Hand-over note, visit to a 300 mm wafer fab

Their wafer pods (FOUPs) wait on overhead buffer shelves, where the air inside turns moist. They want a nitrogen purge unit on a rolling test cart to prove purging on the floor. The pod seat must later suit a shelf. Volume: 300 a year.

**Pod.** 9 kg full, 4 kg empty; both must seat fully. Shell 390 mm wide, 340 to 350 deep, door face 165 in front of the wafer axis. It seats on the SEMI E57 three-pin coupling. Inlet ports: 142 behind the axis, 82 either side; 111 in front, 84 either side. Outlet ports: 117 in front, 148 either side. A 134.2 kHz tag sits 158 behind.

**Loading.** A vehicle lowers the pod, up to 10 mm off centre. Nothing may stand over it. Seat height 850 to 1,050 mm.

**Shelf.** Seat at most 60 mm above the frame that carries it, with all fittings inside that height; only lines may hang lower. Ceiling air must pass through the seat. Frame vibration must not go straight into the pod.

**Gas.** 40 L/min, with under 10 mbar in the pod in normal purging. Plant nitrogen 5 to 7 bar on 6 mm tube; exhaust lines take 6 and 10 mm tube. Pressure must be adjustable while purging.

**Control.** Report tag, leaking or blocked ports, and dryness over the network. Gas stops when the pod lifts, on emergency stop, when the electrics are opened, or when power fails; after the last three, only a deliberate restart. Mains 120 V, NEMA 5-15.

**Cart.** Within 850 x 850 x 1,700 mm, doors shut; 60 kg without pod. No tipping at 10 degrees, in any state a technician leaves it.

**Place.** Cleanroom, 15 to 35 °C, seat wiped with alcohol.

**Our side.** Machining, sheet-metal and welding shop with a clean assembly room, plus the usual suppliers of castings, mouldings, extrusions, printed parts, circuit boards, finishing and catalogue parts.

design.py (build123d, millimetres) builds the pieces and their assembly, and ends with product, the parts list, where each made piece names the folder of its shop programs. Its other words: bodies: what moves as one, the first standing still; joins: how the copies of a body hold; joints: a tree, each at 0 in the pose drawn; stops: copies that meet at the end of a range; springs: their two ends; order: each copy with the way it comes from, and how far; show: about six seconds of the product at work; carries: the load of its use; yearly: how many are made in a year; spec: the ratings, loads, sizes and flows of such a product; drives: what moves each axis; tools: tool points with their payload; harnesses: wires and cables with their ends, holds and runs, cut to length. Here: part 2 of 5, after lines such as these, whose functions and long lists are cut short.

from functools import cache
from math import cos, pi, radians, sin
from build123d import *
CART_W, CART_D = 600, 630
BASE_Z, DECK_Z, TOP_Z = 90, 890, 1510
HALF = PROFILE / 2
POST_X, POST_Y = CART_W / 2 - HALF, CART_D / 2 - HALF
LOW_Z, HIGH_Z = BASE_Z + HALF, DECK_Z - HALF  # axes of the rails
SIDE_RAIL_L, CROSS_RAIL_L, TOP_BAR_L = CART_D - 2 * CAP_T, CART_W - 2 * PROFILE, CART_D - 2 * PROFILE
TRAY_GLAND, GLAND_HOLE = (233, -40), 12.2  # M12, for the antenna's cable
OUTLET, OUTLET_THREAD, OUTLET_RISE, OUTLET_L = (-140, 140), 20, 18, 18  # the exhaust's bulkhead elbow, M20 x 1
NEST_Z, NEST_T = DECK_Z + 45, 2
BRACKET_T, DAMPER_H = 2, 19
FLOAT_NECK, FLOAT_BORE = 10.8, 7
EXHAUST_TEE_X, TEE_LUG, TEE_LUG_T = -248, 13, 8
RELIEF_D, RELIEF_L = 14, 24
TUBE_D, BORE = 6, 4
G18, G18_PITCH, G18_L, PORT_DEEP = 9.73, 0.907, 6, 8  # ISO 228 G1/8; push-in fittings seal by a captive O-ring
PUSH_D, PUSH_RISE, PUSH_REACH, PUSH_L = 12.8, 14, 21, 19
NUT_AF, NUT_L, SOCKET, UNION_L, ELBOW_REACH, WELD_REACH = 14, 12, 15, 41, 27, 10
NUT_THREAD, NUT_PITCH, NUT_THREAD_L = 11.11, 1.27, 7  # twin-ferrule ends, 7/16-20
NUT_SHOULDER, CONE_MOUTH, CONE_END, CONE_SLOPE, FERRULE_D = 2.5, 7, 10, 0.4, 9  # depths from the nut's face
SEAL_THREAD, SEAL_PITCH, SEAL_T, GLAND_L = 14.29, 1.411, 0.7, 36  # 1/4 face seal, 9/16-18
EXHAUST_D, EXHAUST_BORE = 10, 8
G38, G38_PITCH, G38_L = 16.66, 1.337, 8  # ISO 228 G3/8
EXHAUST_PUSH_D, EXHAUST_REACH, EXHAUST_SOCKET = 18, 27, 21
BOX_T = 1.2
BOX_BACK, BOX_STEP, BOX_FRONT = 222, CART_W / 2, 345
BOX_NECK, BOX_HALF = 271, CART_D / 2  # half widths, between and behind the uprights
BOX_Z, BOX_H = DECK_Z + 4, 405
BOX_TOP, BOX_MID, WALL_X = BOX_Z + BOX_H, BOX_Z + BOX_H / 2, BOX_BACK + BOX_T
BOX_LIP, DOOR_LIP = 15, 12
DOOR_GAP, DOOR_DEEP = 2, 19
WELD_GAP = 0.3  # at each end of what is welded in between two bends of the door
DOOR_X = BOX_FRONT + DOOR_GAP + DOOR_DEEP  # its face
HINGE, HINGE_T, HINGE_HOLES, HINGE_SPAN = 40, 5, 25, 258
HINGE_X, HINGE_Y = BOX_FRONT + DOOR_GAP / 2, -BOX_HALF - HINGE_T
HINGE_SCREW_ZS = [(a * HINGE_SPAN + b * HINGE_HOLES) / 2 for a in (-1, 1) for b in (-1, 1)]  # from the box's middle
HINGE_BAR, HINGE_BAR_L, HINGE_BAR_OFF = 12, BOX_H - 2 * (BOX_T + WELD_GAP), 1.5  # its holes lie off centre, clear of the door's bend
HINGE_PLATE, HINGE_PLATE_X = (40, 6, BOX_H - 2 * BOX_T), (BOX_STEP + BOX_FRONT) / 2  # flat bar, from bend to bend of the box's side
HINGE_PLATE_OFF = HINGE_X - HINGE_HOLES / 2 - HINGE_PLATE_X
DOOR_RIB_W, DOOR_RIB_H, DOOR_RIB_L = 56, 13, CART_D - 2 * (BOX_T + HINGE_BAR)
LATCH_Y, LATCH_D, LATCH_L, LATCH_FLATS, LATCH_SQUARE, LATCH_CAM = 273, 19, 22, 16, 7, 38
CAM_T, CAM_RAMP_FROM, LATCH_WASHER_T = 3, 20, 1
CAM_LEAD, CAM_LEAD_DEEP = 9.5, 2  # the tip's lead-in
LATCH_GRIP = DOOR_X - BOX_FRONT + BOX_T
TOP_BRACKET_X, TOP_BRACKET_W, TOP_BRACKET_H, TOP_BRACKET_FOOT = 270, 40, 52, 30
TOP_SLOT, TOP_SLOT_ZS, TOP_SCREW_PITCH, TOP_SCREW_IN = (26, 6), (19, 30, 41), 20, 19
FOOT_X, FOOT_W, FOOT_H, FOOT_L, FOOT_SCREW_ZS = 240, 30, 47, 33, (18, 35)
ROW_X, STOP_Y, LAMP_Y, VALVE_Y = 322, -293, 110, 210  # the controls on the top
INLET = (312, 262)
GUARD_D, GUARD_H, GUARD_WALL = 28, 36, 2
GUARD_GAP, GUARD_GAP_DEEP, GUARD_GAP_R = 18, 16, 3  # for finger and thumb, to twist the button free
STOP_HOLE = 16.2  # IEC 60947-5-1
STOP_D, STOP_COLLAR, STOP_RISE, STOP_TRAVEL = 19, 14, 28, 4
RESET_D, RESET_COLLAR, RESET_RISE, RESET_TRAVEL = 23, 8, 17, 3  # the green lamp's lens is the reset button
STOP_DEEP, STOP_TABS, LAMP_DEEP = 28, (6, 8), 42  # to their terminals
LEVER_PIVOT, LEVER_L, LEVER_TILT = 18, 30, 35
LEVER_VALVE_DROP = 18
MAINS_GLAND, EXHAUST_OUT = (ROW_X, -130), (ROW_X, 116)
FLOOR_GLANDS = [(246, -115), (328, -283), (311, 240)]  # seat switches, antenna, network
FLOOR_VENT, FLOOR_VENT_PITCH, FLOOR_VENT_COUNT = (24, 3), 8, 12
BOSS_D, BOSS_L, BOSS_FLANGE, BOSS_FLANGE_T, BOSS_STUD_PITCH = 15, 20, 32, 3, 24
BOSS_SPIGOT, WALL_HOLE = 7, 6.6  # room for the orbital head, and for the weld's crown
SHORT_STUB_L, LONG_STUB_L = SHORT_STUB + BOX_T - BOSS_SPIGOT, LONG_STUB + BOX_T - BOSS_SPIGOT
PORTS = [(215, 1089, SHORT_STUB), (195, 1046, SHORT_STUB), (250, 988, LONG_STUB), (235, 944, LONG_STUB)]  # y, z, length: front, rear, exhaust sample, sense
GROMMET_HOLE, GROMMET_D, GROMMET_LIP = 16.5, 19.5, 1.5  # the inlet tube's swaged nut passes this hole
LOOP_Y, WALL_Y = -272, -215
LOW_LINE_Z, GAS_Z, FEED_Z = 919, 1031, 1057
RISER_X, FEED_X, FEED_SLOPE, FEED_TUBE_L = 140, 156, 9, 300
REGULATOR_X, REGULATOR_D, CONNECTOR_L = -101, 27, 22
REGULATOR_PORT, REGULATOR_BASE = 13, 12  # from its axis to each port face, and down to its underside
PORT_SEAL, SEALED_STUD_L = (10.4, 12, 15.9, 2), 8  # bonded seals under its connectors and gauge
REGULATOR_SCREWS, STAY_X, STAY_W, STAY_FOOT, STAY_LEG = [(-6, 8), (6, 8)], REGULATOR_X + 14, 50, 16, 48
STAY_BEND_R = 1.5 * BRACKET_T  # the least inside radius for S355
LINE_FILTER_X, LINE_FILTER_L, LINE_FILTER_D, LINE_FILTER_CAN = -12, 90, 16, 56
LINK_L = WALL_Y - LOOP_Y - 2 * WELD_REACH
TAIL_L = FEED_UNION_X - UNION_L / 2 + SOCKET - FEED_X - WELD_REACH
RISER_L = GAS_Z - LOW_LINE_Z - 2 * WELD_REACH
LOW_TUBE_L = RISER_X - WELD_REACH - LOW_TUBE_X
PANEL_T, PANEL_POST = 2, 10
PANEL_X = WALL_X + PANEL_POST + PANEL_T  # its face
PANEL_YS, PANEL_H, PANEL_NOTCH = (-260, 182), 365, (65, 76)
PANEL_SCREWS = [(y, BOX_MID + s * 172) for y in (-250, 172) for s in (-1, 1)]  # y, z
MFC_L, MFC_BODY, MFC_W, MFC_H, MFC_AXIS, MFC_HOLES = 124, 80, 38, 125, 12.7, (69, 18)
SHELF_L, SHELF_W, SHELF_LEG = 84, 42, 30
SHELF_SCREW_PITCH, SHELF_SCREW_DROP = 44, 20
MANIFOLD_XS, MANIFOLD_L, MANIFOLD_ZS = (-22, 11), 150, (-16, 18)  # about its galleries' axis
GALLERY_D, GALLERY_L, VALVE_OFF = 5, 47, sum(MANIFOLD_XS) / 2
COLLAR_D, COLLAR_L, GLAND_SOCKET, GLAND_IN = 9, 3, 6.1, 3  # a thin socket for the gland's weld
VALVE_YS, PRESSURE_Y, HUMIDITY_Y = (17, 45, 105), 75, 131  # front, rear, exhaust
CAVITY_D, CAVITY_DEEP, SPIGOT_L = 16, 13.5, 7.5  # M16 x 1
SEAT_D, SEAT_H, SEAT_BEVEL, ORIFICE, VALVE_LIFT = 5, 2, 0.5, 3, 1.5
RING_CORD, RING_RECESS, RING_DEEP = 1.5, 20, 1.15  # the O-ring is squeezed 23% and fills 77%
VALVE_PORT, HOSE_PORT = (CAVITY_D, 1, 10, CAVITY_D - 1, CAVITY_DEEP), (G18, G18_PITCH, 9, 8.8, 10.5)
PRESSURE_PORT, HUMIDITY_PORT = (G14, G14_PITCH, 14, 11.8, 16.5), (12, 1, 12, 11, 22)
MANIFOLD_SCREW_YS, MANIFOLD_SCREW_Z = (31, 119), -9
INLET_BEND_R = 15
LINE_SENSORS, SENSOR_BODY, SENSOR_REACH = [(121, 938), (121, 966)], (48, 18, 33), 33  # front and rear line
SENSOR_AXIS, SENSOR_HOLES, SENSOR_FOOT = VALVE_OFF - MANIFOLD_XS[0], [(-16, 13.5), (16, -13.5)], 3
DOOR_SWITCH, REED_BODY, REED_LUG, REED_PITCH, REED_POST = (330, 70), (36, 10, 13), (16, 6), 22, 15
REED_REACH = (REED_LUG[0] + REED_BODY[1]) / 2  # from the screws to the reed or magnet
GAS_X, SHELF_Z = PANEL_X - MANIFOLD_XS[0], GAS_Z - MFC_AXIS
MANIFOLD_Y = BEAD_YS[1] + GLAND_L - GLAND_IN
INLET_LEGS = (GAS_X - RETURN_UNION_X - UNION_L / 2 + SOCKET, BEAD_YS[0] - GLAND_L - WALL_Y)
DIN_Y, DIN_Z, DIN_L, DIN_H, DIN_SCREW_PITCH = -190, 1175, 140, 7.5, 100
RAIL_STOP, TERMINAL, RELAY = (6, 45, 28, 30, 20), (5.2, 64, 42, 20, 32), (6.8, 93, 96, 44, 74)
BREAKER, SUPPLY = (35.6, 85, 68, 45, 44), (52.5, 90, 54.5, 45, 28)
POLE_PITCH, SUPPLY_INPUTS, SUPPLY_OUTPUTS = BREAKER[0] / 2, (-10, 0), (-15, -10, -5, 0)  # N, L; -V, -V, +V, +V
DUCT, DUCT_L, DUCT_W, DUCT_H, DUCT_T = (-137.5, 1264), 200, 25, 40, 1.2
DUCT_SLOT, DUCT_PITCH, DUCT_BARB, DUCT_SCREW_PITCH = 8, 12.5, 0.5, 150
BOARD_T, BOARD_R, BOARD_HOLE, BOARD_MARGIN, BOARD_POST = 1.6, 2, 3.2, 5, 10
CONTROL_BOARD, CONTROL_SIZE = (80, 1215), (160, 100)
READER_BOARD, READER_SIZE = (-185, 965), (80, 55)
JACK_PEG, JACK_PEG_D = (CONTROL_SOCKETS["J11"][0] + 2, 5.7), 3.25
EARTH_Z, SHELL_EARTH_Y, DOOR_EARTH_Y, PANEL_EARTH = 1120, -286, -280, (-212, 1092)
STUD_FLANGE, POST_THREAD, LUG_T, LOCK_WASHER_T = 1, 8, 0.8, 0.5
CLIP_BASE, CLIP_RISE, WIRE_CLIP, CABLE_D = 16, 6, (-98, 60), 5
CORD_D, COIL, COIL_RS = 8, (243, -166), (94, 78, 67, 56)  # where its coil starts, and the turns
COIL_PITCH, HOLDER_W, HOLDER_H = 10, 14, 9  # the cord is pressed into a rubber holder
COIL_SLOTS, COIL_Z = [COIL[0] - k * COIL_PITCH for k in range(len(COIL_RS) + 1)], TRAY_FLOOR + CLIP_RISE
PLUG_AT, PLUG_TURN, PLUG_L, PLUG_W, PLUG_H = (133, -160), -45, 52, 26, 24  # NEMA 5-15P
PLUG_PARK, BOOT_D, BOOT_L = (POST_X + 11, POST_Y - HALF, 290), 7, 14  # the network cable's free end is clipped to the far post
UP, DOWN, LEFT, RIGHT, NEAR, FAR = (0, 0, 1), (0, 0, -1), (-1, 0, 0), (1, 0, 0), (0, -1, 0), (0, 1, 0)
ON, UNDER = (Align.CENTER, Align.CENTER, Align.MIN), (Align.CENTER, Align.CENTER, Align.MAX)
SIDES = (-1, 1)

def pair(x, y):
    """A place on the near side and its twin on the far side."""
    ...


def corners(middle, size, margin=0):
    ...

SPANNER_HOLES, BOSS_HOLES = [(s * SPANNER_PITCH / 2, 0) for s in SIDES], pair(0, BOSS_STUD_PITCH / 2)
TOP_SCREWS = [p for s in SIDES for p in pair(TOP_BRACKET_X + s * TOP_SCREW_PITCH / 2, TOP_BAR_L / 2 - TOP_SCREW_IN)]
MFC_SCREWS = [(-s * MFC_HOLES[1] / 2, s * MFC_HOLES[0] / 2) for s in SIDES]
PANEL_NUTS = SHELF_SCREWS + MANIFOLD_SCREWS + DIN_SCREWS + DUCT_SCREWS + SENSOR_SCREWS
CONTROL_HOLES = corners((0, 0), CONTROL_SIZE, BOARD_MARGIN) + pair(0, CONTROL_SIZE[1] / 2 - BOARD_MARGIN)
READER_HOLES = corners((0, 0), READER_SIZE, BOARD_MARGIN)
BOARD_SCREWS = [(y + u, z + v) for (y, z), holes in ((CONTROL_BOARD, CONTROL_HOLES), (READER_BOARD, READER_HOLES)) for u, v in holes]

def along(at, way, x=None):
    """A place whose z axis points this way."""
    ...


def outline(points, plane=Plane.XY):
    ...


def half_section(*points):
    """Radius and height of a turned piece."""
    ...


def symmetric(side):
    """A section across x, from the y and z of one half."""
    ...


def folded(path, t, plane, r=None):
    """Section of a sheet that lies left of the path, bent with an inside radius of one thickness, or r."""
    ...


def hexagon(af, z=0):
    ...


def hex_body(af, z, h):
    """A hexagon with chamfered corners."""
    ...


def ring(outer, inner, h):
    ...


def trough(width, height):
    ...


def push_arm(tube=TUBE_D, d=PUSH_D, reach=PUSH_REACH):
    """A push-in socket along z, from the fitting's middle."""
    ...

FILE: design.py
def push_fitting(ways, tiers=1, stem=False):
    """Swivelling G1/8 elbow or tee: it seats on z = 0, and its first arm may hold a stem."""
    rise = tiers * PUSH_RISE
    arms = [along((0, 0, k * PUSH_RISE), way) for k in range(1, tiers + 1) for way in ways]
    with BuildPart() as fitting:
        Cylinder(6, rise + 6.4, align=ON)
        add(hex_body(13, 0, 5))
        with Locations(*arms):
            add(push_arm())
        Cylinder(G18 / 2, G18_L, align=UNDER)
        with Locations(*arms):
            Cylinder(BORE / 2, PUSH_REACH, align=ON, mode=Mode.SUBTRACT)
        with Locations((0, 0, rise + 3)):
            Cylinder(2.3, 2 * rise, align=UNDER, mode=Mode.SUBTRACT)
        if stem:
            with Locations(arms[0] * Pos(0, 0, PUSH_REACH)):
                Hole(TUBE_D / 2, SOCKET)
    return fitting.part


def exhaust_arms(*ways):  # about the fitting's middle
    arms, block, room = [along((0, 0, 0), way) for way in ways], EXHAUST_PUSH_D - 1, EXHAUST_BORE + 1
    with BuildPart() as body:
        Box(block, block, block)
        with Locations(*arms):
            add(push_arm(EXHAUST_D, EXHAUST_PUSH_D, EXHAUST_REACH))
        with Locations(*arms):
            Cylinder(EXHAUST_BORE / 2, EXHAUST_REACH, align=ON, mode=Mode.SUBTRACT)
        Box(room, room, room, mode=Mode.SUBTRACT)
    return body.part


def float_fitting(*ways):
    """Swivelling elbow or tee: the floor of its G3/8 socket seals on the bush's end and carries the spring. An arm toward +x holds a stem."""
    with BuildPart() as fitting:
        add(exhaust_arms(*ways))
        with Locations((0, 0, PUSH_RISE)):
            Cylinder(7, 7, align=UNDER)
        add(hex_body(20, PUSH_RISE - 3, G38_L + 3))
        with Locations((0, 0, PUSH_RISE + G38_L)):
            CounterBoreHole(FLOAT_BORE / 2, G38 / 2, G38_L, PUSH_RISE + G38_L)
        if RIGHT in ways:
            with Locations(along((EXHAUST_REACH, 0, 0), RIGHT)):
                Hole(EXHAUST_D / 2, EXHAUST_SOCKET)
    return fitting.part


def make_stem_adapter():  # its stem enters the tee at z = 0
    with BuildPart() as adapter:
        Cylinder(EXHAUST_D / 2, EXHAUST_SOCKET, align=UNDER)
        add(push_arm())
        Hole(BORE / 2)
    return adapter.part


def make_exhaust_tee():  # with a lug for a screw
    with BuildPart() as tee:
        add(exhaust_arms(NEAR, FAR, RIGHT))
        with Locations((TEE_LUG, -TEE_LUG)):
            Box(TEE_LUG, TEE_LUG, TEE_LUG_T)
            Hole(3.2 / 2)
    return tee.part


def make_outlet_elbow():  # its bulkhead end points along z
    with BuildPart() as elbow:
        add(exhaust_arms(LEFT))
        add(hex_body(24, OUTLET_RISE - 6, 6))
        with Locations((0, 0, OUTLET_RISE)):
            Cylinder(7, 10, align=UNDER)
            Cylinder(OUTLET_THREAD / 2, OUTLET_L, align=ON)
            Cylinder(7, OUTLET_L + 3, align=ON)
        with Locations((0, 0, OUTLET_RISE + OUTLET_L + 3)):
            CounterBoreHole(EXHAUST_BORE / 2, EXHAUST_D / 2, EXHAUST_SOCKET, OUTLET_RISE + OUTLET_L)
    return elbow.part


def make_relief_valve():  # its stem enters the tee at z = 0; drawn shut
    r = RELIEF_D / 2
    with BuildPart() as valve:
        revolve(half_section((0, -SOCKET), (TUBE_D / 2, -SOCKET), (TUBE_D / 2, 3), (r, 6), (r, RELIEF_L - 1), (r - 1, RELIEF_L), (0, RELIEF_L)), Axis.Z)
        with Locations((0, 0, -SOCKET)):
            Hole(BORE / 2, SOCKET + 10)
        with Locations((0, 0, RELIEF_L)):
            Hole(r - 2, 10)
    return valve.part


def make_push_straight():
    with BuildPart() as fitting:
        revolve(half_section((0, -G18_L), (G18 / 2, -G18_L), (G18 / 2, 0), (5.9, 0), (5.9, PUSH_L - 2.5), (4, PUSH_L - 2.5), (4, PUSH_L - 1.4), (5, PUSH_L - 1.4), (5, PUSH_L), (0, PUSH_L)), Axis.Z)
        add(hex_body(13, 0, 5))
        Hole(BORE / 2)
    return fitting.part


def make_bulkhead():
    """Push-in union through a panel whose outer face is z = 0."""
    with BuildPart() as union:
        revolve(half_section((0, -26), (5, -26), (5, -23), (7, -23), (7, 0), (5.5, 0), (5.5, 7), (0, 7)), Axis.Z)
        add(hex_body(17, 0, 4))
        with Locations((0, 0, 7)):
            CounterBoreHole(BORE / 2, TUBE_D / 2, SOCKET)
    return union.part


def cone_point(depth):
    """Radius and height of the sealing cone, so far under the nut's face."""
    return TUBE_D / 2 + CONE_SLOPE * (CONE_END - depth), -depth


def make_tube_nut():
    """Its outer face is z = 0."""
    with BuildPart() as part:
        add(hex_body(NUT_AF, -NUT_L, NUT_L - 1))
        Cylinder(5, NUT_SHOULDER, align=UNDER)
        with Locations(along((0, 0, -NUT_L), DOWN)):
            CounterBoreHole(TUBE_D / 2 + 0.1, NUT_THREAD / 2, NUT_L - NUT_SHOULDER)
    return part.part


def make_ferrules():
    """As swaged: the nut drives the back ferrule into the tube, and the front one into the cone."""
    r, nose, joint = FERRULE_D / 2, CONE_END - 0.5, NUT_SHOULDER + 2
    with BuildPart() as ferrules:
        revolve(half_section((TUBE_D / 2, -nose), cone_point(nose), cone_point(CONE_END - (r - TUBE_D / 2) / CONE_SLOPE), (r, -joint), (r - 0.7, -joint),
                             (r - 0.7, 0.5 - joint), (r, 0.5 - joint), (r, -NUT_SHOULDER), (TUBE_D / 2, -NUT_SHOULDER)), Axis.Z)
    return ferrules.part


def nut_faces(ways, reach):
    return [along((0, 0, 0), way, FAR) * Pos(0, 0, reach) for way in ways]


def ferrule_fitting(ways, reach, body, corner=False):
    """Twin-ferrule ends round a body: thread, sealing cone and tube socket."""
    arms = nut_faces(ways, 0)
    with BuildPart() as socket:
        revolve(half_section((0, -CONE_MOUTH), cone_point(CONE_MOUTH), cone_point(CONE_END), (TUBE_D / 2, -SOCKET), (0, -SOCKET)), Axis.Z)
    with BuildPart() as fitting:
        add(body)
        with Locations(*nut_faces(ways, reach - CONE_MOUTH)):
            Cylinder(4.7, reach - CONE_MOUTH, align=UNDER)
            Cylinder(NUT_THREAD / 2, NUT_THREAD_L, align=UNDER)
        with Locations(*nut_faces(ways, reach)):
            add(socket.part, mode=Mode.SUBTRACT)
        if corner:
            Box(5, 5, 5, mode=Mode.SUBTRACT)
            with Locations(*arms):
                Cylinder(BORE / 2, reach, align=ON, mode=Mode.SUBTRACT)
        else:
            Hole(BORE / 2)
    return fitting.part


def make_union():
    return ferrule_fitting((UP, DOWN), UNION_L / 2, hex_body(13, -2.5, 5))


def make_union_elbow():
    with BuildPart() as forging:
        Box(12, 12, 12)
        fillet(forging.edges().filter_by(Axis.Y), 0.8)
    return ferrule_fitting((RIGHT, DOWN), ELBOW_REACH, forging.part, corner=True)


def make_connector():
    with BuildPart() as connector:
        add(ferrule_fitting((UP,), CONNECTOR_L, hex_body(14, 0, 5)))
        Cylinder(13.8 / 2, 1.5, align=ON)  # bears on the seal's ring
        Cylinder(G18 / 2, SEALED_STUD_L, align=UNDER)
        Hole(BORE / 2)
    return connector.part


def make_line_filter():
    with BuildPart() as can:
        Cylinder(LINE_FILTER_D / 2, LINE_FILTER_CAN)
        chamfer(can.edges().filter_by(GeomType.CIRCLE), 1)
    return ferrule_fitting((UP, DOWN), LINE_FILTER_L / 2, can.part)


def make_weld_elbow():
    """Its ends point along +x and +z."""
    arms = [along((0, 0, 0), way) for way in (RIGHT, UP)]
    with BuildPart() as elbow:
        Box(8, 8, 8)
        chamfer(elbow.edges(), 0.5)
        with Locations(*arms):
            Cylinder(TUBE_D / 2, WELD_REACH, align=ON)
        for arm in arms:
            with Locations(arm * Pos(0, 0, WELD_REACH)):
                Hole(BORE / 2, WELD_REACH + 1)
        Box(4.4, 4.4, 4.4, mode=Mode.SUBTRACT)
    return elbow.part


def make_feed_tube():
    return ring(TUBE_D, BORE, FEED_TUBE_L)


def make_link_tube():
    return ring(TUBE_D, BORE, LINK_L)


def make_tail_tube():
    return ring(TUBE_D, BORE, TAIL_L)


def make_riser_tube():
    return ring(TUBE_D, BORE, RISER_L)


def make_low_tube():
    return ring(TUBE_D, BORE, LOW_TUBE_L)


def make_inlet_tube():
    """About the corner of its bend."""
    with BuildPart() as tube:
        with BuildLine() as path:
            FilletPolyline((-INLET_LEGS[0], 0), (0, 0), (0, INLET_LEGS[1]), radius=INLET_BEND_R)
        with BuildSketch(Plane.YZ.offset(-INLET_LEGS[0])):
            Circle(TUBE_D / 2)
            Circle(BORE / 2, mode=Mode.SUBTRACT)
        sweep(path=path.line)
    return tube.part


def make_wall_boss():
    """Its flange lies on the wall's inner face, z = 0: a G1/8 port inside, and a spigot for the stub's butt weld outside."""
    with BuildPart() as boss:
        Cylinder(BOSS_D / 2, BOSS_L, align=ON)
        chamfer(boss.edges().sort_by(Axis.Z)[-1], 0.5)
        Cylinder(BOSS_FLANGE / 2, BOSS_FLANGE_T, align=ON)
        Cylinder(TUBE_D / 2, BOSS_SPIGOT, align=UNDER)
        Hole(BORE / 2)
        add(tapped_port(HOSE_PORT, (0, 0, BOSS_L)), mode=Mode.SUBTRACT)
        with Locations(*BOSS_HOLES):
            Hole(3.4 / 2)
    return boss.part


def make_short_stub():
    return ring(TUBE_D, BORE, SHORT_STUB_L)


def make_long_stub():
    return ring(TUBE_D, BORE, LONG_STUB_L)


def make_regulator_body():
    """Gas runs along x; the gauge's port faces -y."""
    r = REGULATOR_D / 2
    ports = [along((0, 0, 0), way) * Pos(0, 0, REGULATOR_PORT) for way in (LEFT, RIGHT, NEAR)]
    with BuildPart() as body:
        revolve(half_section((0, -REGULATOR_BASE), (r - 1, -REGULATOR_BASE), (r, 1 - REGULATOR_BASE), (r, 10), (r + 0.5, 10), (r + 0.5, 17), (r - 3, 19), (r - 4, 24), (0, 24)), Axis.Z)
        with Locations(*ports):
            Cylinder(8, 5, align=UNDER)
            CounterBoreHole(BORE / 2, G18 / 2, G18_L + 1, REGULATOR_PORT + 1)
            Cylinder(8, 2, align=ON, mode=Mode.SUBTRACT)
        Cylinder(3, 6, mode=Mode.SUBTRACT)
        with Locations((0, 0, 24)):
            Hole(3.05, 10)
        with Locations(*[(x, y, -REGULATOR_BASE) for x, y in REGULATOR_SCREWS]):
            Hole(3 / 2, 7)
    return body.part


def make_regulator_bracket():
    """Drawn upside down: the regulator stands against z = 0, and the leg lies on the rail's inner face."""
    with BuildPart() as bracket:
        add(angle(STAY_FOOT, STAY_LEG, STAY_W, STAY_BEND_R))
        with BuildSketch(Plane.XZ), Locations((0, LOW_LINE_Z - REGULATOR_BASE - HIGH_Z)):
            SlotOverall(8.5, 5.5, rotation=90)
        extrude(amount=-BRACKET_T, mode=Mode.SUBTRACT)
        with Locations((STAY_X - REGULATOR_X, LOOP_Y + POST_Y - HALF)), Locations(*REGULATOR_SCREWS):
            Hole(3.4 / 2)
    return bracket.part


def make_regulator_knob():
    with BuildPart() as knob:
        revolve(half_section((0, 14), (3, 14), (3, 25), (7, 25), (7, 41), (6, 42), (0, 42)), Axis.Z)
        with Locations((0, 0, 27)), PolarLocations(7.2, 16):
            Cylinder(0.7, 16, align=ON, mode=Mode.SUBTRACT)
    return knob.part


def make_gauge():
    with BuildPart() as gauge:
        revolve(half_section((0, -SEALED_STUD_L), (G18 / 2, -SEALED_STUD_L), (G18 / 2, 0), (13.8 / 2, 0), (13.8 / 2, 4), (12, 4), (13, 5), (13, 15), (11.5, 15), (11.5, 14), (0, 14)), Axis.Z)
        add(hex_body(14, 0, 4))
        with Locations((0, 0, 14)):
            with PolarLocations(9.5, 11, -45, 270, endpoint=True):
                Box(2.4, 0.5, 0.6, mode=Mode.SUBTRACT)  # ticks
            Cylinder(1.5, 0.7, align=ON)
            with PolarLocations(3, 1, 145):
                Box(10, 0.7, 0.5, align=ON)  # hand
    return gauge.part


def make_seal_gland():
    """The bead's top is z = 0; the weld end points up."""
    with BuildPart() as gland:
        revolve(half_section((BORE / 2, 0.7), (3.4, 0.7), (3.9, 0), (4.1, 0), (4.6, 0.7), (6.1, 0.7), (6.1, 5), (TUBE_D / 2, 5), (TUBE_D / 2, GLAND_L), (BORE / 2, GLAND_L)), Axis.Z)
    return gland.part


def make_seal_nut():
    with BuildPart() as nut:
        add(hex_body(19.05, -12.4, 20.6))
        with Locations(along((0, 0, -12.4), DOWN)):
            CounterBoreHole(4.2, SEAL_THREAD / 2, 17.4)
    return nut.part


# ---- Control box
def box_plan():
    """Outer face of the shell on the far side, from its lip to the back."""
    return [(BOX_FRONT, BOX_HALF - BOX_LIP), (BOX_FRONT, BOX_HALF), (BOX_STEP, BOX_HALF), (BOX_STEP, BOX_NECK), (BOX_BACK, BOX_NECK)]


def both_sides(path):
    return path + [(x, -y) for x, y in path[::-1]]


def make_box_shell():
    """Back, sides and wings in one sheet; z = 0 is the box's middle."""
    with BuildPart() as shell:
        extrude(folded(both_sides(box_plan()), BOX_T, Plane.XY), BOX_H / 2 - BOX_T, both=True)
        with BuildSketch(Plane.YZ.offset(BOX_BACK)):
            with Locations((WALL_Y, FEED_Z - BOX_MID), *[(y, z - BOX_MID) for y, z, _ in PORTS]):
                Circle(WALL_HOLE / 2)
                with Locations(*BOSS_HOLES):
                    Circle(3 / 2)  # M3 flush clinch studs
            with Locations((WALL_Y, GAS_Z - BOX_MID)):
                Circle(GROMMET_HOLE / 2)
        extrude(amount=BOX_T, mode=Mode.SUBTRACT)
        with Locations(*[along((HINGE_X - HINGE_HOLES / 2, -BOX_HALF, z), NEAR) for z in HINGE_SCREW_ZS]):
            Hole(4.5 / 2, 2 * BOX_T)
        with Locations(*[along((FOOT_X, s * BOX_NECK, DECK_Z + z - BOX_MID), NEAR) for s in SIDES for z in FOOT_SCREW_ZS]):
            Hole(5.4 / 2, 2 * BOX_T)  # M4 clinch nuts
    return shell.part


def box_end(way):
    """Top or floor: its outer face is z = 0, and the sheet and its front lip lie toward way, -1 or 1."""
    tangent = BOX_FRONT - 2 * BOX_T
    lip = [(BOX_STEP + 10, 0), (BOX_FRONT, 0), (BOX_FRONT, way * BOX_LIP)]
    with BuildPart() as end:
        with BuildSketch() as plan:
            Polygon(*both_sides([(tangent, BOX_HALF), *box_plan()[2:]]), align=None)
            fillet([v for v in plan.vertices() if v.X < BOX_STEP - 1 or v.X < BOX_STEP + 1 and abs(v.Y) > BOX_NECK + 1], 2 * BOX_T)
        extrude(amount=way * BOX_T)
        extrude(folded(lip[::way], BOX_T, Plane.XZ), BOX_HALF - BOX_LIP - 0.3, both=True)
    return end.part


def make_box_top():
    with BuildPart() as top:
        add(box_end(-1))
        for places, d in (([(ROW_X, STOP_Y), MAINS_GLAND], STOP_HOLE), ([(ROW_X, LAMP_Y)], 22.3), ([(ROW_X, VALVE_Y)], 12.2), ([INLET], 14.2), (TOP_SCREWS, 5.4)):
            with Locations(*places):
                Hole(d / 2)
    return top.part


def make_box_floor():
    with BuildPart() as floor:
        add(box_end(1))
        with BuildSketch():
            with Locations(*FLOOR_GLANDS):
                Circle(GLAND_HOLE / 2)
            with Locations(EXHAUST_OUT):
                Circle(14.2 / 2)
            with Locations((ROW_X, 0)), GridLocations(0, FLOOR_VENT_PITCH, 1, FLOOR_VENT_COUNT):
                SlotOverall(*FLOOR_VENT)  # leaked nitrogen leaves here; the walls shed the heat, 10 K over the room
        extrude(amount=BOX_T, mode=Mode.SUBTRACT)
    return floor.part


def make_door():
    """Its face is x = 0; all four edges are folded back, and the two upright ones inward, onto the gasket."""
    bend = 2 * BOX_T
    with BuildPart() as door:
        extrude(folded(both_sides([(-DOOR_DEEP, DOOR_LIP - BOX_HALF), (-DOOR_DEEP, -BOX_HALF), (0, -BOX_HALF)]), BOX_T, Plane.XY), BOX_H / 2 - bend, both=True)
        extrude(folded(both_sides([(BOX_T - DOOR_DEEP, -BOX_H / 2), (0, -BOX_H / 2)]), BOX_T, Plane.XZ), BOX_HALF - bend, both=True)
        with BuildSketch(Plane.YZ), Locations((LATCH_Y, 0)):
            Circle(LATCH_D / 2 + 0.1)
            Rectangle(2 * LATCH_D, LATCH_FLATS + 0.2, mode=Mode.INTERSECT)
        extrude(amount=-BOX_T, mode=Mode.SUBTRACT)
        with Locations(*[along((HINGE_X + HINGE_HOLES / 2 - DOOR_X, -BOX_HALF, z), NEAR) for z in HINGE_SCREW_ZS]):
            Hole(4.5 / 2, 2 * BOX_T)
    return door.part


def make_door_strip():  # closes the sealing face at the top and bottom
    with BuildPart() as strip:
        Box(CART_D - 2 * (DOOR_LIP + WELD_GAP), DOOR_LIP, BOX_T, align=ON)
    return strip.part


def make_door_rib():  # a channel along x that stands on the door's skin, in line with a hinge
    with BuildPart() as rib:
        extrude(folded(trough(DOOR_RIB_W, DOOR_RIB_H), BOX_T, Plane.YZ), DOOR_RIB_L / 2, both=True)
    return rib.part


def hinge_backing(width, thickness, length, off):
    """A bar as high as the box, tapped for the hinges' screws."""
    with BuildPart() as bar:
        Box(width, thickness, length)
        with Locations(*[along((off, -thickness / 2, z), NEAR) for z in HINGE_SCREW_ZS]):
            Hole(4 / 2)  # M4
    return bar.part


def make_hinge_bar():  # leads the hinges' moment into the door's ribs
    return hinge_backing(HINGE_BAR, HINGE_BAR, HINGE_BAR_L, HINGE_BAR_OFF)


def make_hinge_plate():  # leads the hinges' moment into the box's top and floor
    return hinge_backing(*HINGE_PLATE, HINGE_PLATE_OFF)


def make_door_gasket():
    with BuildPart() as gasket:
        with BuildSketch(Plane.YZ):
            Rectangle(CART_D - 6, BOX_H - 6)
            Rectangle(CART_D - 2 * DOOR_LIP, BOX_H - 2 * DOOR_LIP, mode=Mode.SUBTRACT)
        extrude(amount=3)
    return gasket.part


def hinge_leaf(side):
    """About the pin, z. side: -1 on the box, with the pin and the outer knuckles; 1 on the door."""
    with BuildPart() as leaf:
        with Locations((side * (HINGE / 4 + 0.5), HINGE_T / 2)):
            Box(HINGE / 2 - 1, HINGE_T, HINGE)
        fillet(leaf.edges().filter_by(Axis.Y).group_by(Axis.X)[0 if side < 0 else -1], 2)
        Cylinder(HINGE_T - 0.5, HINGE)
        if side < 0:
            Cylinder(HINGE_T + 0.3, HINGE / 2 + 0.2, mode=Mode.SUBTRACT)
            Cylinder(2, HINGE)
        else:
            with Locations((0, 0, -HINGE / 2), (0, 0, HINGE / 2)):
                Cylinder(HINGE_T + 0.3, HINGE / 2, mode=Mode.SUBTRACT)
            Hole(2.05)
        with Locations(*[along((side * HINGE_HOLES / 2, 0, s * HINGE_HOLES / 2), NEAR) for s in SIDES]):
            CounterSinkHole(4.5 / 2, 9 / 2, counter_sink_angle=90)
    return leaf.part


def make_latch_barrel():
    with BuildPart() as barrel:
        Cylinder(LATCH_D / 2, LATCH_L, align=UNDER)
        Box(LATCH_D, LATCH_FLATS, 2 * LATCH_L, mode=Mode.INTERSECT)
        Cone(12, 11, 2.5, align=ON)
        Hole(5.05)
    return barrel.part


def make_latch_spindle():
    with BuildPart() as spindle:
        revolve(half_section((0, 6), (7, 6), (8, 2.6), (5, 2.6), (5, -LATCH_GRIP), (0, -LATCH_GRIP)), Axis.Z)
        with Locations((0, 0, 6)):
            Box(2, 16, 5, mode=Mode.SUBTRACT)  # only a tool opens the box
        Box(LATCH_SQUARE, LATCH_SQUARE, LATCH_GRIP + CAM_T - 0.3, align=UNDER)  # short of the cam, so that the screw clamps it
        with Locations((0, 0, -LATCH_GRIP)):
            Hole(4 / 2, 8)
    return spindle.part


def make_latch_cam():
    with BuildPart() as cam:
        with BuildSketch(Plane.XY.offset(-LATCH_GRIP)):
            with Locations((LATCH_CAM / 2 - 4, 0)):
                RectangleRounded(LATCH_CAM + 8, 16, 6)
            Rectangle(LATCH_SQUARE, LATCH_SQUARE, mode=Mode.SUBTRACT)
        extrude(amount=-CAM_T)
        for side in SIDES:  # ramps that draw the door onto its gasket
            extrude(outline([(side * 3.6, 0), (side * 8, 0), (side * 8, -1.5)], Plane((CAM_RAMP_FROM, 0, -LATCH_GRIP), FAR, RIGHT)), LATCH_CAM, dir=RIGHT, mode=Mode.SUBTRACT)
        extrude(outline([(-CAM_LEAD, 0), (0, 0), (0, -CAM_LEAD_DEEP)], Plane((LATCH_CAM, 0, -LATCH_GRIP), RIGHT, NEAR)), 8, both=True, mode=Mode.SUBTRACT)
    return cam.part


def angle(foot, height, width, r=BRACKET_T):
    """Its heel lies on the x axis, the foot toward +y and the leg up."""
    with BuildPart() as bracket:
        extrude(folded([(0, height), (0, 0), (foot, 0)], BRACKET_T, Plane.YZ, r), width / 2, both=True)
        fillet(bracket.edges().filter_by(Axis.Y).group_by(Axis.Z)[-1] + bracket.edges().filter_by(Axis.Z).group_by(Axis.Y)[-1], 2)
    return bracket.part


def make_top_bracket():
    with BuildPart() as bracket:
        add(angle(TOP_BRACKET_FOOT, TOP_BRACKET_H, TOP_BRACKET_W))
        with BuildSketch(Plane.XZ), Locations(*[(0, z) for z in TOP_SLOT_ZS]):
            RectangleRounded(*TOP_SLOT, 1.5)
        extrude(amount=-BRACKET_T, mode=Mode.SUBTRACT)
        with BuildSketch(), Locations(*[(s * TOP_SCREW_PITCH / 2, TOP_SCREW_IN) for s in SIDES]):
            SlotOverall(6.5, 4.5, rotation=90)
        extrude(amount=BRACKET_T, mode=Mode.SUBTRACT)
    return bracket.part


def make_foot_bracket():
    with BuildPart() as bracket:
        add(angle(FOOT_L, FOOT_H, FOOT_W))
        with BuildSketch(Plane.XZ), Locations(*[(0, z) for z in FOOT_SCREW_ZS]):
            SlotOverall(10, 4.5, rotation=90)
        extrude(amount=-BRACKET_T, mode=Mode.SUBTRACT)
        with BuildSketch(), Locations((0, POST_Y - BOX_NECK)):
            SlotOverall(7.5, 5.5, rotation=90)
        extrude(amount=BRACKET_T, mode=Mode.SUBTRACT)
    return bracket.part


def make_stop_guard():
    with BuildPart() as guard:
        Cylinder(GUARD_D / 2, GUARD_H, align=ON)
        with Locations((0, 0, GUARD_H)):
            CounterBoreHole(STOP_HOLE / 2, GUARD_D / 2 - GUARD_WALL, GUARD_H - GUARD_WALL)
        chamfer(guard.edges().group_by(Axis.Z)[-1], 0.4)
        with BuildSketch(Plane.XZ), Locations((0, GUARD_H)):
            RectangleRounded(GUARD_GAP, 2 * GUARD_GAP_DEEP, GUARD_GAP_R)
        extrude(amount=GUARD_D, both=True, mode=Mode.SUBTRACT)
    return guard.part


def make_stop_body():
    with BuildPart() as body:
        Cylinder(STOP_D / 2 + 0.5, STOP_COLLAR, align=ON)
        Cylinder(16 / 2, 12, align=UNDER)
        Box(11, 11, STOP_DEEP, align=UNDER)  # contacts
        with Locations((0, 0, -STOP_DEEP)), GridLocations(*STOP_TABS, 2, 2):
            Box(2.8, 0.5, 6, align=UNDER)
        with Locations((0, 0, STOP_COLLAR)):
            Hole(7.05, 6 + STOP_TRAVEL)
    return body.part


def make_stop_head():
    under = STOP_COLLAR + STOP_TRAVEL
    with BuildPart() as head:
        revolve(half_section((0, STOP_COLLAR - 6), (7, STOP_COLLAR - 6), (7, under), (STOP_D / 2, under), (STOP_D / 2, STOP_RISE), (0, STOP_RISE)), Axis.Z)
        fillet(head.edges().filter_by(GeomType.CIRCLE).sort_by(Axis.Z)[-1], 2.5)
    return head.part


def make_lamp():
    with BuildPart() as lamp:
        revolve(half_section((0, -LAMP_DEEP), (10, -LAMP_DEEP), (10, -27), (11, -27), (11, 0), (14.5, 0), (14.5, 4), (13, 5), (13, RESET_COLLAR), (0, RESET_COLLAR)), Axis.Z)
        with Locations((0, 0, RESET_COLLAR)):
            Hole(RESET_D / 2 + 0.05, 3 + RESET_TRAVEL)
    return lamp.part


def make_reset_button():
    with BuildPart() as lens:
        with Locations((0, 0, RESET_RISE)):
            Cylinder(RESET_D / 2, RESET_RISE - RESET_COLLAR + 3, align=UNDER)
        fillet(lens.edges().sort_by(Axis.Z)[-1], 6)
    return lens.part


def make_inlet_valve():
    """Angle pattern, through the top, whose outer face is z = 0: gas enters from below and leaves toward -x."""
    arms = [along((0, 0, -LEVER_VALVE_DROP), way) for way in (DOWN, LEFT)]
    with BuildPart() as valve:
        revolve(half_section((0, -BOX_T), (6, -BOX_T), (6, 9), (2.5, 10), (2.5, LEVER_PIVOT - 6), (0, LEVER_PIVOT - 6)), Axis.Z)
        Box(4, 2.8, LEVER_PIVOT + 2, align=ON)
        with Locations(along((0, 0, LEVER_PIVOT), FAR)):
            Cylinder(1, 8)
        with Locations((0, 0, -BOX_T)):
            Box(18, 18, 24, align=UNDER)
        with Locations(*arms):
            add(push_arm())
        with Locations(*arms):
            Cylinder(BORE / 2, PUSH_REACH, align=ON, mode=Mode.SUBTRACT)
        with Locations((0, 0, -LEVER_VALVE_DROP)):
            Box(5, 5, 5, mode=Mode.SUBTRACT)
    return valve.part


def make_inlet_lever():
    """Along z from its pin, which lies along y."""
    with BuildPart() as lever:
        revolve(half_section((0, -4), (3, -4), (4, -3), (4, 12), (2.5, LEVER_L - 1), (1.5, LEVER_L), (0, LEVER_L)), Axis.Z)
        Box(10, 3, 10, mode=Mode.SUBTRACT)
        with Locations(along((0, 0, 0), FAR)):
            Hole(1.03)
    return lever.part


def cable_gland(thread, af, height, cable):
    """Drawn tight on its cable; the panel's outer face is z = 0."""
    with BuildPart() as gland:
        revolve(half_section((0, -7), (thread / 2, -7), (thread / 2, 0), (af * 0.45, 0), (af * 0.45, height - 4), (cable / 2 + 1.5, height), (0, height)), Axis.Z)
        add(hex_body(af, 0, 5))
        add(hex_body(af, 6.5, 8))
        Hole(cable / 2)
    return gland.part


def make_grommet(sheet, bore):
    """The sheet lies from z = 0 up."""
    r, rim, top = GROMMET_HOLE / 2, GROMMET_D / 2, sheet + GROMMET_LIP
    with BuildPart() as grommet:
        revolve(half_section((bore / 2, -GROMMET_LIP), (rim, -GROMMET_LIP), (rim, 0), (r, 0), (r, sheet), (rim, sheet), (rim, top), (bore / 2, top)), Axis.Z)
    return grommet.part


def line_clip(d):  # sticks on z = 0; the line runs along x
    with BuildPart() as clip:
        with BuildSketch(Plane.YZ):
            Rectangle(3, CLIP_RISE, align=(Align.CENTER, Align.MIN))
            with Locations((0, CLIP_RISE)):
                Circle(d / 2 + 1.2)
                Circle(d / 2, mode=Mode.SUBTRACT)
                Rectangle(0.4 * d, CLIP_RISE, align=(Align.CENTER, Align.MIN), mode=Mode.SUBTRACT)
        extrude(amount=4, both=True)
        Box(CLIP_BASE, CLIP_BASE, 1.5, align=ON)
    return clip.part


def make_cord_holder():  # sticks on z = 0; the cord runs along y
    with BuildPart() as holder:
        with BuildSketch(Plane.XZ) as section:
            Rectangle((len(COIL_SLOTS) + 0.4) * COIL_PITCH, HOLDER_H, align=(Align.CENTER, Align.MIN))
            fillet(section.vertices().group_by(Axis.Y)[-1], 3)
            with Locations((0, CLIP_RISE)), GridLocations(COIL_PITCH, 0, len(COIL_SLOTS), 1):
                Circle(CORD_D / 2, mode=Mode.SUBTRACT)
        extrude(amount=HOLDER_W / 2, both=True)
    return holder.part


def make_mains_plug():  # the cord leaves at the origin; the pins point along z
    grip = 30
    with BuildPart() as plug:
        with BuildSketch(Plane.XY.offset(PLUG_L)):
            RectangleRounded(PLUG_H, PLUG_W, 6)
        extrude(amount=-grip)
        chamfer(plug.faces().sort_by(Axis.Z)[0].edges(), 4)
        Cone(CORD_D / 2 + 1, 7, PLUG_L - grip, align=ON)
        with Locations((-3.2, 0, PLUG_L)):
            with GridLocations(0, 12.7, 1, 2):
                Box(6.35, 1.5, 16, align=ON)
            with Locations((11.9, 0)):
                Cylinder(2.4, 19, align=ON)
    return plug.part


def make_network_plug():  # RJ45, IEC 60603-7; the cable leaves at the origin
    boot = 2 * BOOT_L
    with BuildPart() as plug:
        Cylinder(BOOT_D / 2, BOOT_L, align=ON)
        with Locations((0, 0, boot)):
            Box(13.5, 10, BOOT_L, align=UNDER)
            fillet(plug.edges().filter_by(Axis.Z).group_by(Axis.Z)[-1], 1.5)
            Box(11.7, 6.6, 15, align=ON)
        extrude(outline([(3, boot + 14), (7.3, boot + 1), (8, boot + 1.5), (3.8, boot + 15), (3, boot + 15)], Plane.YZ), 1.6, both=True)  # latch
    return plug.part

# ---- Inside the box
def make_panel():
    """Its face is z = 0; x is the product's y, and y the height over the box's middle."""
    with BuildPart() as panel:
        with BuildSketch() as blank:
            with Locations((sum(PANEL_YS) / 2, 0)):
                Rectangle(PANEL_YS[1] - PANEL_YS[0], PANEL_H)
            with Locations((PANEL_YS[0], (GAS_Z + FEED_Z) / 2 - BOX_MID)):
                Rectangle(2 * PANEL_NOTCH[0], PANEL_NOTCH[1], mode=Mode.SUBTRACT)  # the loop's two lines pass here
            fillet(blank.vertices(), 3)
        extrude(amount=-PANEL_T)
        for places, d in ((PANEL_SCREWS, 4.5), (PANEL_NUTS, 5.4), (BOARD_SCREWS, 4.2), ([PANEL_EARTH], 4)):
            with Locations(*[(y, z - BOX_MID) for y, z in places]):
                Hole(d / 2)
    return panel.part


def make_shelf():
    """Drawn upside down: the flow controller stands against z = 0."""
    with BuildPart() as shelf:
        add(angle(SHELF_W, SHELF_LEG, SHELF_L))
        with Locations(*[(y, GAS_X - PANEL_X + x) for x, y in MFC_SCREWS], *[along((s * SHELF_SCREW_PITCH / 2, 0, SHELF_SCREW_DROP), NEAR) for s in SIDES]):
            Hole(4.5 / 2)
    return shelf.part


def tapped_port(port, *places):
    thread, _, length, core, depth = port
    with BuildPart() as room, Locations(*places):
        Cylinder(thread / 2, length, align=UNDER)
        Cylinder(core / 2, depth, align=UNDER)
    return room.part


def make_manifold():
    """The supply gallery enters at the origin and runs along y; the exhaust gallery enters from the other end.
    Gas rises from a gallery into a valve's cavity, and leaves through its seat to the port below."""
    bottom, top = MANIFOLD_ZS
    valves, seat = [(VALVE_OFF, y, top) for y in VALVE_YS], SEAT_D / 2
    outlets = [along((VALVE_OFF, y, bottom), DOWN) for y in (*VALVE_YS, PRESSURE_Y)]
    supply, exhaust = along((0, 0, 0), NEAR), along((0, MANIFOLD_L, 0), FAR)
    with BuildPart() as block:
        with Locations((MANIFOLD_XS[0], 0, bottom)):
            Box(MANIFOLD_XS[1] - MANIFOLD_XS[0], MANIFOLD_L, top - bottom, align=Align.MIN)
        for port, places in ((VALVE_PORT, valves), (HOSE_PORT, [*outlets, exhaust]), (PRESSURE_PORT, [(VALVE_OFF, PRESSURE_Y, top)]), (HUMIDITY_PORT, [(0, HUMIDITY_Y, top)])):
            add(tapped_port(port, *places), mode=Mode.SUBTRACT)
        with Locations(*valves):
            Hole(RING_RECESS / 2, RING_DEEP)
            with Locations((0, 0, -CAVITY_DEEP)):
                Cylinder(seat, SEAT_H - SEAT_BEVEL, align=ON)
            with Locations((0, 0, SEAT_H - CAVITY_DEEP)):
                Cone(seat, seat - SEAT_BEVEL, SEAT_BEVEL, align=UNDER)
            with Locations((-VALVE_OFF, 0)):
                Hole(ORIFICE / 2, top)
        with Locations(*outlets):
            Hole(ORIFICE / 2)
        with Locations(supply):
            Cylinder(COLLAR_D / 2, COLLAR_L, align=ON)
            Hole(GLAND_SOCKET / 2, GLAND_IN)
        with Locations(supply, exhaust):
            Hole(GALLERY_D / 2, GALLERY_L)
        with Locations(*[along((0, y, MANIFOLD_SCREW_Z), RIGHT) for y in MANIFOLD_SCREW_YS]):
            Hole(4.5 / 2)
    return block.part


def make_valve_ring():
    with BuildPart() as seal:
        Torus((CAVITY_D + RING_CORD) / 2, RING_CORD / 2)
    return seal.part


def bonded_ring(bore, web, outside, t):
    return ring(outside, web, t)


def bonded_lip(bore, web, outside, t):
    r, w, proud = bore / 2, (web - bore) / 2, 0.15 * t
    side = [(r, 0.3 * t), (r + w / 4, -proud), (r + w / 2, -proud), (r + w, 0)]
    with BuildPart() as lip:
        revolve(half_section(*side, *[(x, t - z) for x, z in side[::-1]]), Axis.Z)
    return lip.part


def make_solenoid_case():  # seats on z = 0
    with BuildPart() as case:
        with Locations((2, 0, 7)):
            Box(30, 22, 29, align=ON)
        fillet(case.edges().filter_by(Axis.Z), 4)
        Cylinder(CAVITY_D / 2, SPIGOT_L, align=UNDER)
        Cylinder(RING_RECESS / 2 + 1.5, 2, align=ON)
        add(hex_body(19, 2, 5))
        add(hex_body(14, 36, 5))
        Hole(4.55, 18 + VALVE_LIFT)
    return case.part


def make_solenoid_plunger():  # its FKM disc lies on z = 0
    with BuildPart() as plunger:
        Cylinder(4.5, 18 + CAVITY_DEEP - SEAT_H, align=ON)
        chamfer(plunger.edges().sort_by(Axis.Z)[0], 1)
    return plunger.part


def make_flow_controller():  # gas runs along x
    block = 2 * MFC_AXIS + 4
    with BuildPart() as end:
        tip = MFC_L / 2
        revolve(half_section((0, 0), (SEAL_THREAD / 2, 0), (SEAL_THREAD / 2, tip - 1.5), (6.3, tip - 0.7), (4.6, tip - 0.7), (4.1, tip), (3.9, tip), (3.4, tip - 0.7), (0, tip - 0.7)), Axis.Z)
        add(hex_body(16, MFC_BODY / 2, 7))
    with BuildPart() as unit:
        Box(MFC_BODY - 2, MFC_W - 1, MFC_H - 6, align=ON)
        fillet(unit.edges().filter_by(Axis.Y).group_by(Axis.Z)[-1], 4)
        Box(MFC_BODY, MFC_W, block, align=ON)
        Box(31, 12.5, MFC_H, align=ON)  # D-sub 9
        with Locations(along((0, 0, MFC_AXIS), LEFT), along((0, 0, MFC_AXIS), RIGHT)):
            add(end.part)
        with Locations(along((0, 0, MFC_AXIS), RIGHT)):
            Hole(4.6 / 2)
        with Locations(*[(y, -x) for x, y in MFC_SCREWS]):
            Hole(4 / 2, 7)
    return unit.part


def make_flow_sensor():  # stands on z = 0; gas runs along x
    with BuildPart() as sensor:
        Box(*SENSOR_BODY, align=ON)
        fillet(sensor.edges().filter_by(Axis.Z), 2)
        with BuildSketch(), Locations(*[(x, y / 2) for x, y in SENSOR_HOLES]):
            SlotCenterToCenter(SENSOR_HOLES[0][1], 9, rotation=90)
        extrude(amount=SENSOR_FOOT)
        with Locations(*[along((s * (SENSOR_REACH - PUSH_REACH), 0, SENSOR_AXIS), (s, 0, 0)) for s in SIDES]):
            add(push_arm())
        with Locations(along((0, 0, SENSOR_AXIS), RIGHT)):
            Hole(BORE / 2)
        with Locations(*SENSOR_HOLES):
            Hole(4.5 / 2)
    return sensor.part


def reed_housing():  # of the door switch and its magnet; it stands on z = 0
    with BuildPart() as housing:
        Box(REED_BODY[0], *REED_LUG, align=ON)
        fillet(housing.edges().filter_by(Axis.Z).group_by(Axis.Y)[0], 4)
        with Locations((0, REED_REACH)):
            Box(*REED_BODY, align=ON)
        with Locations(*[along((s * REED_PITCH / 2, 0, 0), DOWN) for s in SIDES]):
            CounterBoreHole(4.5 / 2, 6 / 2, STUD_FLANGE)
    return housing.part


def probe(thread, length, af, height, nose=0):
    """A screw-in sensor that seats on z = 0, with an M12 plug on top."""
    with BuildPart() as sensor:
        Cylinder(thread / 2, length, align=UNDER)
        Cylinder(3, length + nose, align=UNDER)
        Cylinder(af / 2 - 0.1, 2, align=ON)
        add(hex_body(af, 2, 8))
        Cylinder(af / 2 - 1, height - 14, align=ON)
        Cylinder(6, height, align=ON)
    return sensor.part


def make_din_rail():  # EN 60715, 35 x 7.5, along x
    side = [(13.5, 0), (13.5, DIN_H - 1), (17.5, DIN_H - 1), (17.5, DIN_H), (12.5, DIN_H), (12.5, 1)]
    with BuildPart() as rail:
        extrude(symmetric(side), DIN_L / 2, both=True)
        with GridLocations(DIN_SCREW_PITCH, 0, 2, 1):
            Hole(4.5 / 2)
    return rail.part


def din_device(size, screws, well):
    """On a rail that stands on z = 0; its clamping screws lie in wells."""
    width, height, depth, nose, shoulder = size
    with BuildPart() as device:
        with Locations((0, 0, DIN_H)):
            Box(width, height, shoulder, align=ON)
            Box(width, nose, depth, align=ON)
            Box(width, height, DIN_H - 2, align=UNDER)
            Box(width, 32, DIN_H, align=UNDER, mode=Mode.SUBTRACT)
            Box(width, 35, 1, align=UNDER, mode=Mode.SUBTRACT)
        with Locations(*[(x, y, DIN_H + (depth if abs(y) < nose / 2 else shoulder)) for x, y in screws]):
            Hole(well / 2, 4)
    return device.part


def slim_device(size):
    """Two clamps at the top and two at the bottom."""
    return din_device(size, pair(0, size[1] / 2 - 5) + pair(0, size[1] / 2 - 14), 3.5)


def make_safety_relay():
    return din_device(RELAY, [p for k in range(1, 5) for p in pair(0, RELAY[1] / 2 - 5 * k)], 3.5)


def make_breaker():
    with BuildPart() as breaker:
        add(din_device(BREAKER, corners((0, 0), (POLE_PITCH, BREAKER[1] - 20)), 7))
        with Locations((0, 3, DIN_H + BREAKER[2])):  # the linked handle isolates both poles
            with GridLocations(POLE_PITCH, 0, 2, 1):
                Box(9, 8, 6, align=ON)
            with Locations((0, 3, 5)):
                Box(BREAKER[0] - 2, 6, 5, align=ON)
    return breaker.part


def make_power_supply():  # mains at the bottom, 24 V at the top
    row = SUPPLY[1] / 2 - 7
    with BuildPart() as supply:
        add(din_device(SUPPLY, [(x, -row) for x in SUPPLY_INPUTS] + [(x, row) for x in SUPPLY_OUTPUTS], 4))
        with Locations((0, 0, DIN_H + (SUPPLY[2] + SUPPLY[4]) / 2)), GridLocations(5, SUPPLY[3], 9, 2):
            Box(2, 3, 16, mode=Mode.SUBTRACT)  # vents
    return supply.part


def make_duct():  # along x
    side, bead, top = DUCT_W / 2, DUCT_W / 2 - DUCT_T, DUCT_H - DUCT_T
    neck = bead - DUCT_BARB
    with BuildPart() as duct:
        extrude(symmetric([(side, 0), (side, top - 6), (neck, top - 4), (neck, top - 2), (bead, top - 2), (bead, top - 1), (neck, top),
                           (neck - DUCT_T, top), (neck - DUCT_T, top - 4.5), (bead, top - 6.5), (bead, DUCT_T)]), DUCT_L / 2, both=True)
        with Locations((0, 0, 8)), GridLocations(DUCT_PITCH, 0, round(DUCT_L / DUCT_PITCH), 1):
            Box(DUCT_SLOT, DUCT_W, DUCT_H, align=ON, mode=Mode.SUBTRACT)
        with GridLocations(DUCT_SCREW_PITCH, 0, 2, 1):
            Hole(4.5 / 2)
    return duct.part


def make_duct_cover():
    side, bead, top = DUCT_W / 2, DUCT_W / 2 - DUCT_T, DUCT_H - DUCT_T
    with BuildPart() as cover:
        extrude(symmetric([(side, DUCT_H), (side, top - 3.8), (bead, top - 3.8), (bead - DUCT_BARB, top - 2.6), (bead - DUCT_BARB, top - 2), (bead, top - 2), (bead, top)]), DUCT_L / 2, both=True)
    return cover.part


def board(size, holes):
    with BuildPart() as pcb:
        with BuildSketch():
            RectangleRounded(*size, BOARD_R)
        extrude(amount=BOARD_T)
        with Locations(*holes):
            Hole(BOARD_HOLE / 2)
    return pcb.part


def make_control_board():
    with BuildPart() as pcb:
        add(board(CONTROL_SIZE, CONTROL_HOLES))
        with Locations(*pair(*JACK_PEG)):
            Hole(JACK_PEG_D / 2)
    return pcb.part


def make_reader_board():
    return board(READER_SIZE, READER_HOLES)


# ---- Standard fasteners
@cache
def cap_screw(d, length):
    """ISO 4762."""
    head, key = {3: (5.5, 2.5), 4: (7, 3), 5: (8.5, 4)}[d]
    with BuildPart() as screw:
        Cylinder(head / 2, d, align=ON)
        chamfer(screw.edges().sort_by(Axis.Z)[-1], d / 10)
        Cylinder(d / 2, length, align=UNDER)
        extrude(hexagon(key, d), -0.55 * d, mode=Mode.SUBTRACT)
    return screw.part


@cache
def button_screw(d, length):
    """ISO 7380."""
    r, h, key = 0.95 * d, 0.55 * d, {3: 2, 4: 2.5, 5: 3}[d]
    with BuildPart() as screw:
        with BuildSketch(Plane.XZ):
            with BuildLine():
                Polyline((0.4 * d, h), (0, h), (0, -length), (d / 2, -length), (d / 2, 0), (r, 0), (r, 0.15 * h))
                RadiusArc((r, 0.15 * h), (0.4 * d, h), -1.2 * d)
            make_face()
        revolve(axis=Axis.Z)
        extrude(hexagon(key, h), -0.6 * h, mode=Mode.SUBTRACT)
    return screw.part


def sunk_screw(d, length):
    """ISO 10642."""
    with BuildPart() as screw:
        revolve(half_section((0, 0), (1.12 * d, 0), (d / 2, -0.62 * d), (d / 2, -length), (0, -length)), Axis.Z)
        extrude(hexagon(0.625 * d), -0.44 * d, mode=Mode.SUBTRACT)
    return screw.part


@cache
def nut(d, af, h):
    with BuildPart() as part:
        add(hex_body(af, 0, h))
        Hole(d / 2)
    return part.part


def lock_nut(d, af, h, top):
    """ISO 7040 and ISO 10511."""
    with BuildPart() as part:
        add(hex_body(af, 0, h))
        with Locations((0, 0, h)):
            Cone(0.47 * af, 0.4 * af, top - h, align=ON)
        Hole(d / 2)
    return part.part


def make_clinch_nut():
    with BuildPart() as part:
        Cylinder(7.9 / 2, 2, align=ON)
        Cylinder(5.4 / 2, 0.9, align=UNDER)
        Hole(4 / 2)
    return part.part


def stud(d, length, flange=0):
    with BuildPart() as part:
        Cylinder(d / 2, length, align=ON)
        if flange:
            Cylinder(flange / 2, STUD_FLANGE, align=ON)
    return part.part


def weld_post(thread, length):
    with BuildPart() as post:
        add(stud(2 * thread, length, 2 * thread + 1))
        with Locations((0, 0, length)):
            Hole(thread / 2, POST_THREAD)
    return post.part


# ---- Places
def bar(at, way, face):
    """A profile or anchor that starts here and runs this way, with its bores toward face."""
    return along(at, way, Vector(way).cross(Vector(face)))


def on_nest(x, y, z=0):
    return Pos(x, y, NEST_Z + z)


def under_nest(x, y, drop=NEST_T, toward=RIGHT):
    return along((x, y, NEST_Z - drop), DOWN, toward)


def on_top(x, y, z=0):
    return Pos(x, y, BOX_TOP + z)


def under_top(x, y):
    return along((x, y, BOX_TOP - BOX_T), DOWN, FAR)


def on_panel(y, z, out=0, way=RIGHT):
    return along((PANEL_X + out, y, z), way, FAR)


def on_manifold(y, z, way=UP):
    return along((GAS_X + VALVE_OFF, MANIFOLD_Y + y, GAS_Z + z), way, RIGHT)


def on_wall(y, z, out=0):
    return along((WALL_X + out, y, z), RIGHT, FAR)


def point(place, x=0, y=0, z=0):
    return [round(v, 3) for v in (place * Pos(x, y, z)).position]


def way_of(place, way=UP):
    return [round(v, 5) for v in (place * Pos(way)).position - place.position]


BASE_RAILS, CROSS_RAILS = [[bar((-CROSS_RAIL_L / 2, s * POST_Y, z), RIGHT, (0, s, 0)) for s in SIDES] for z in (LOW_Z, HIGH_Z)]
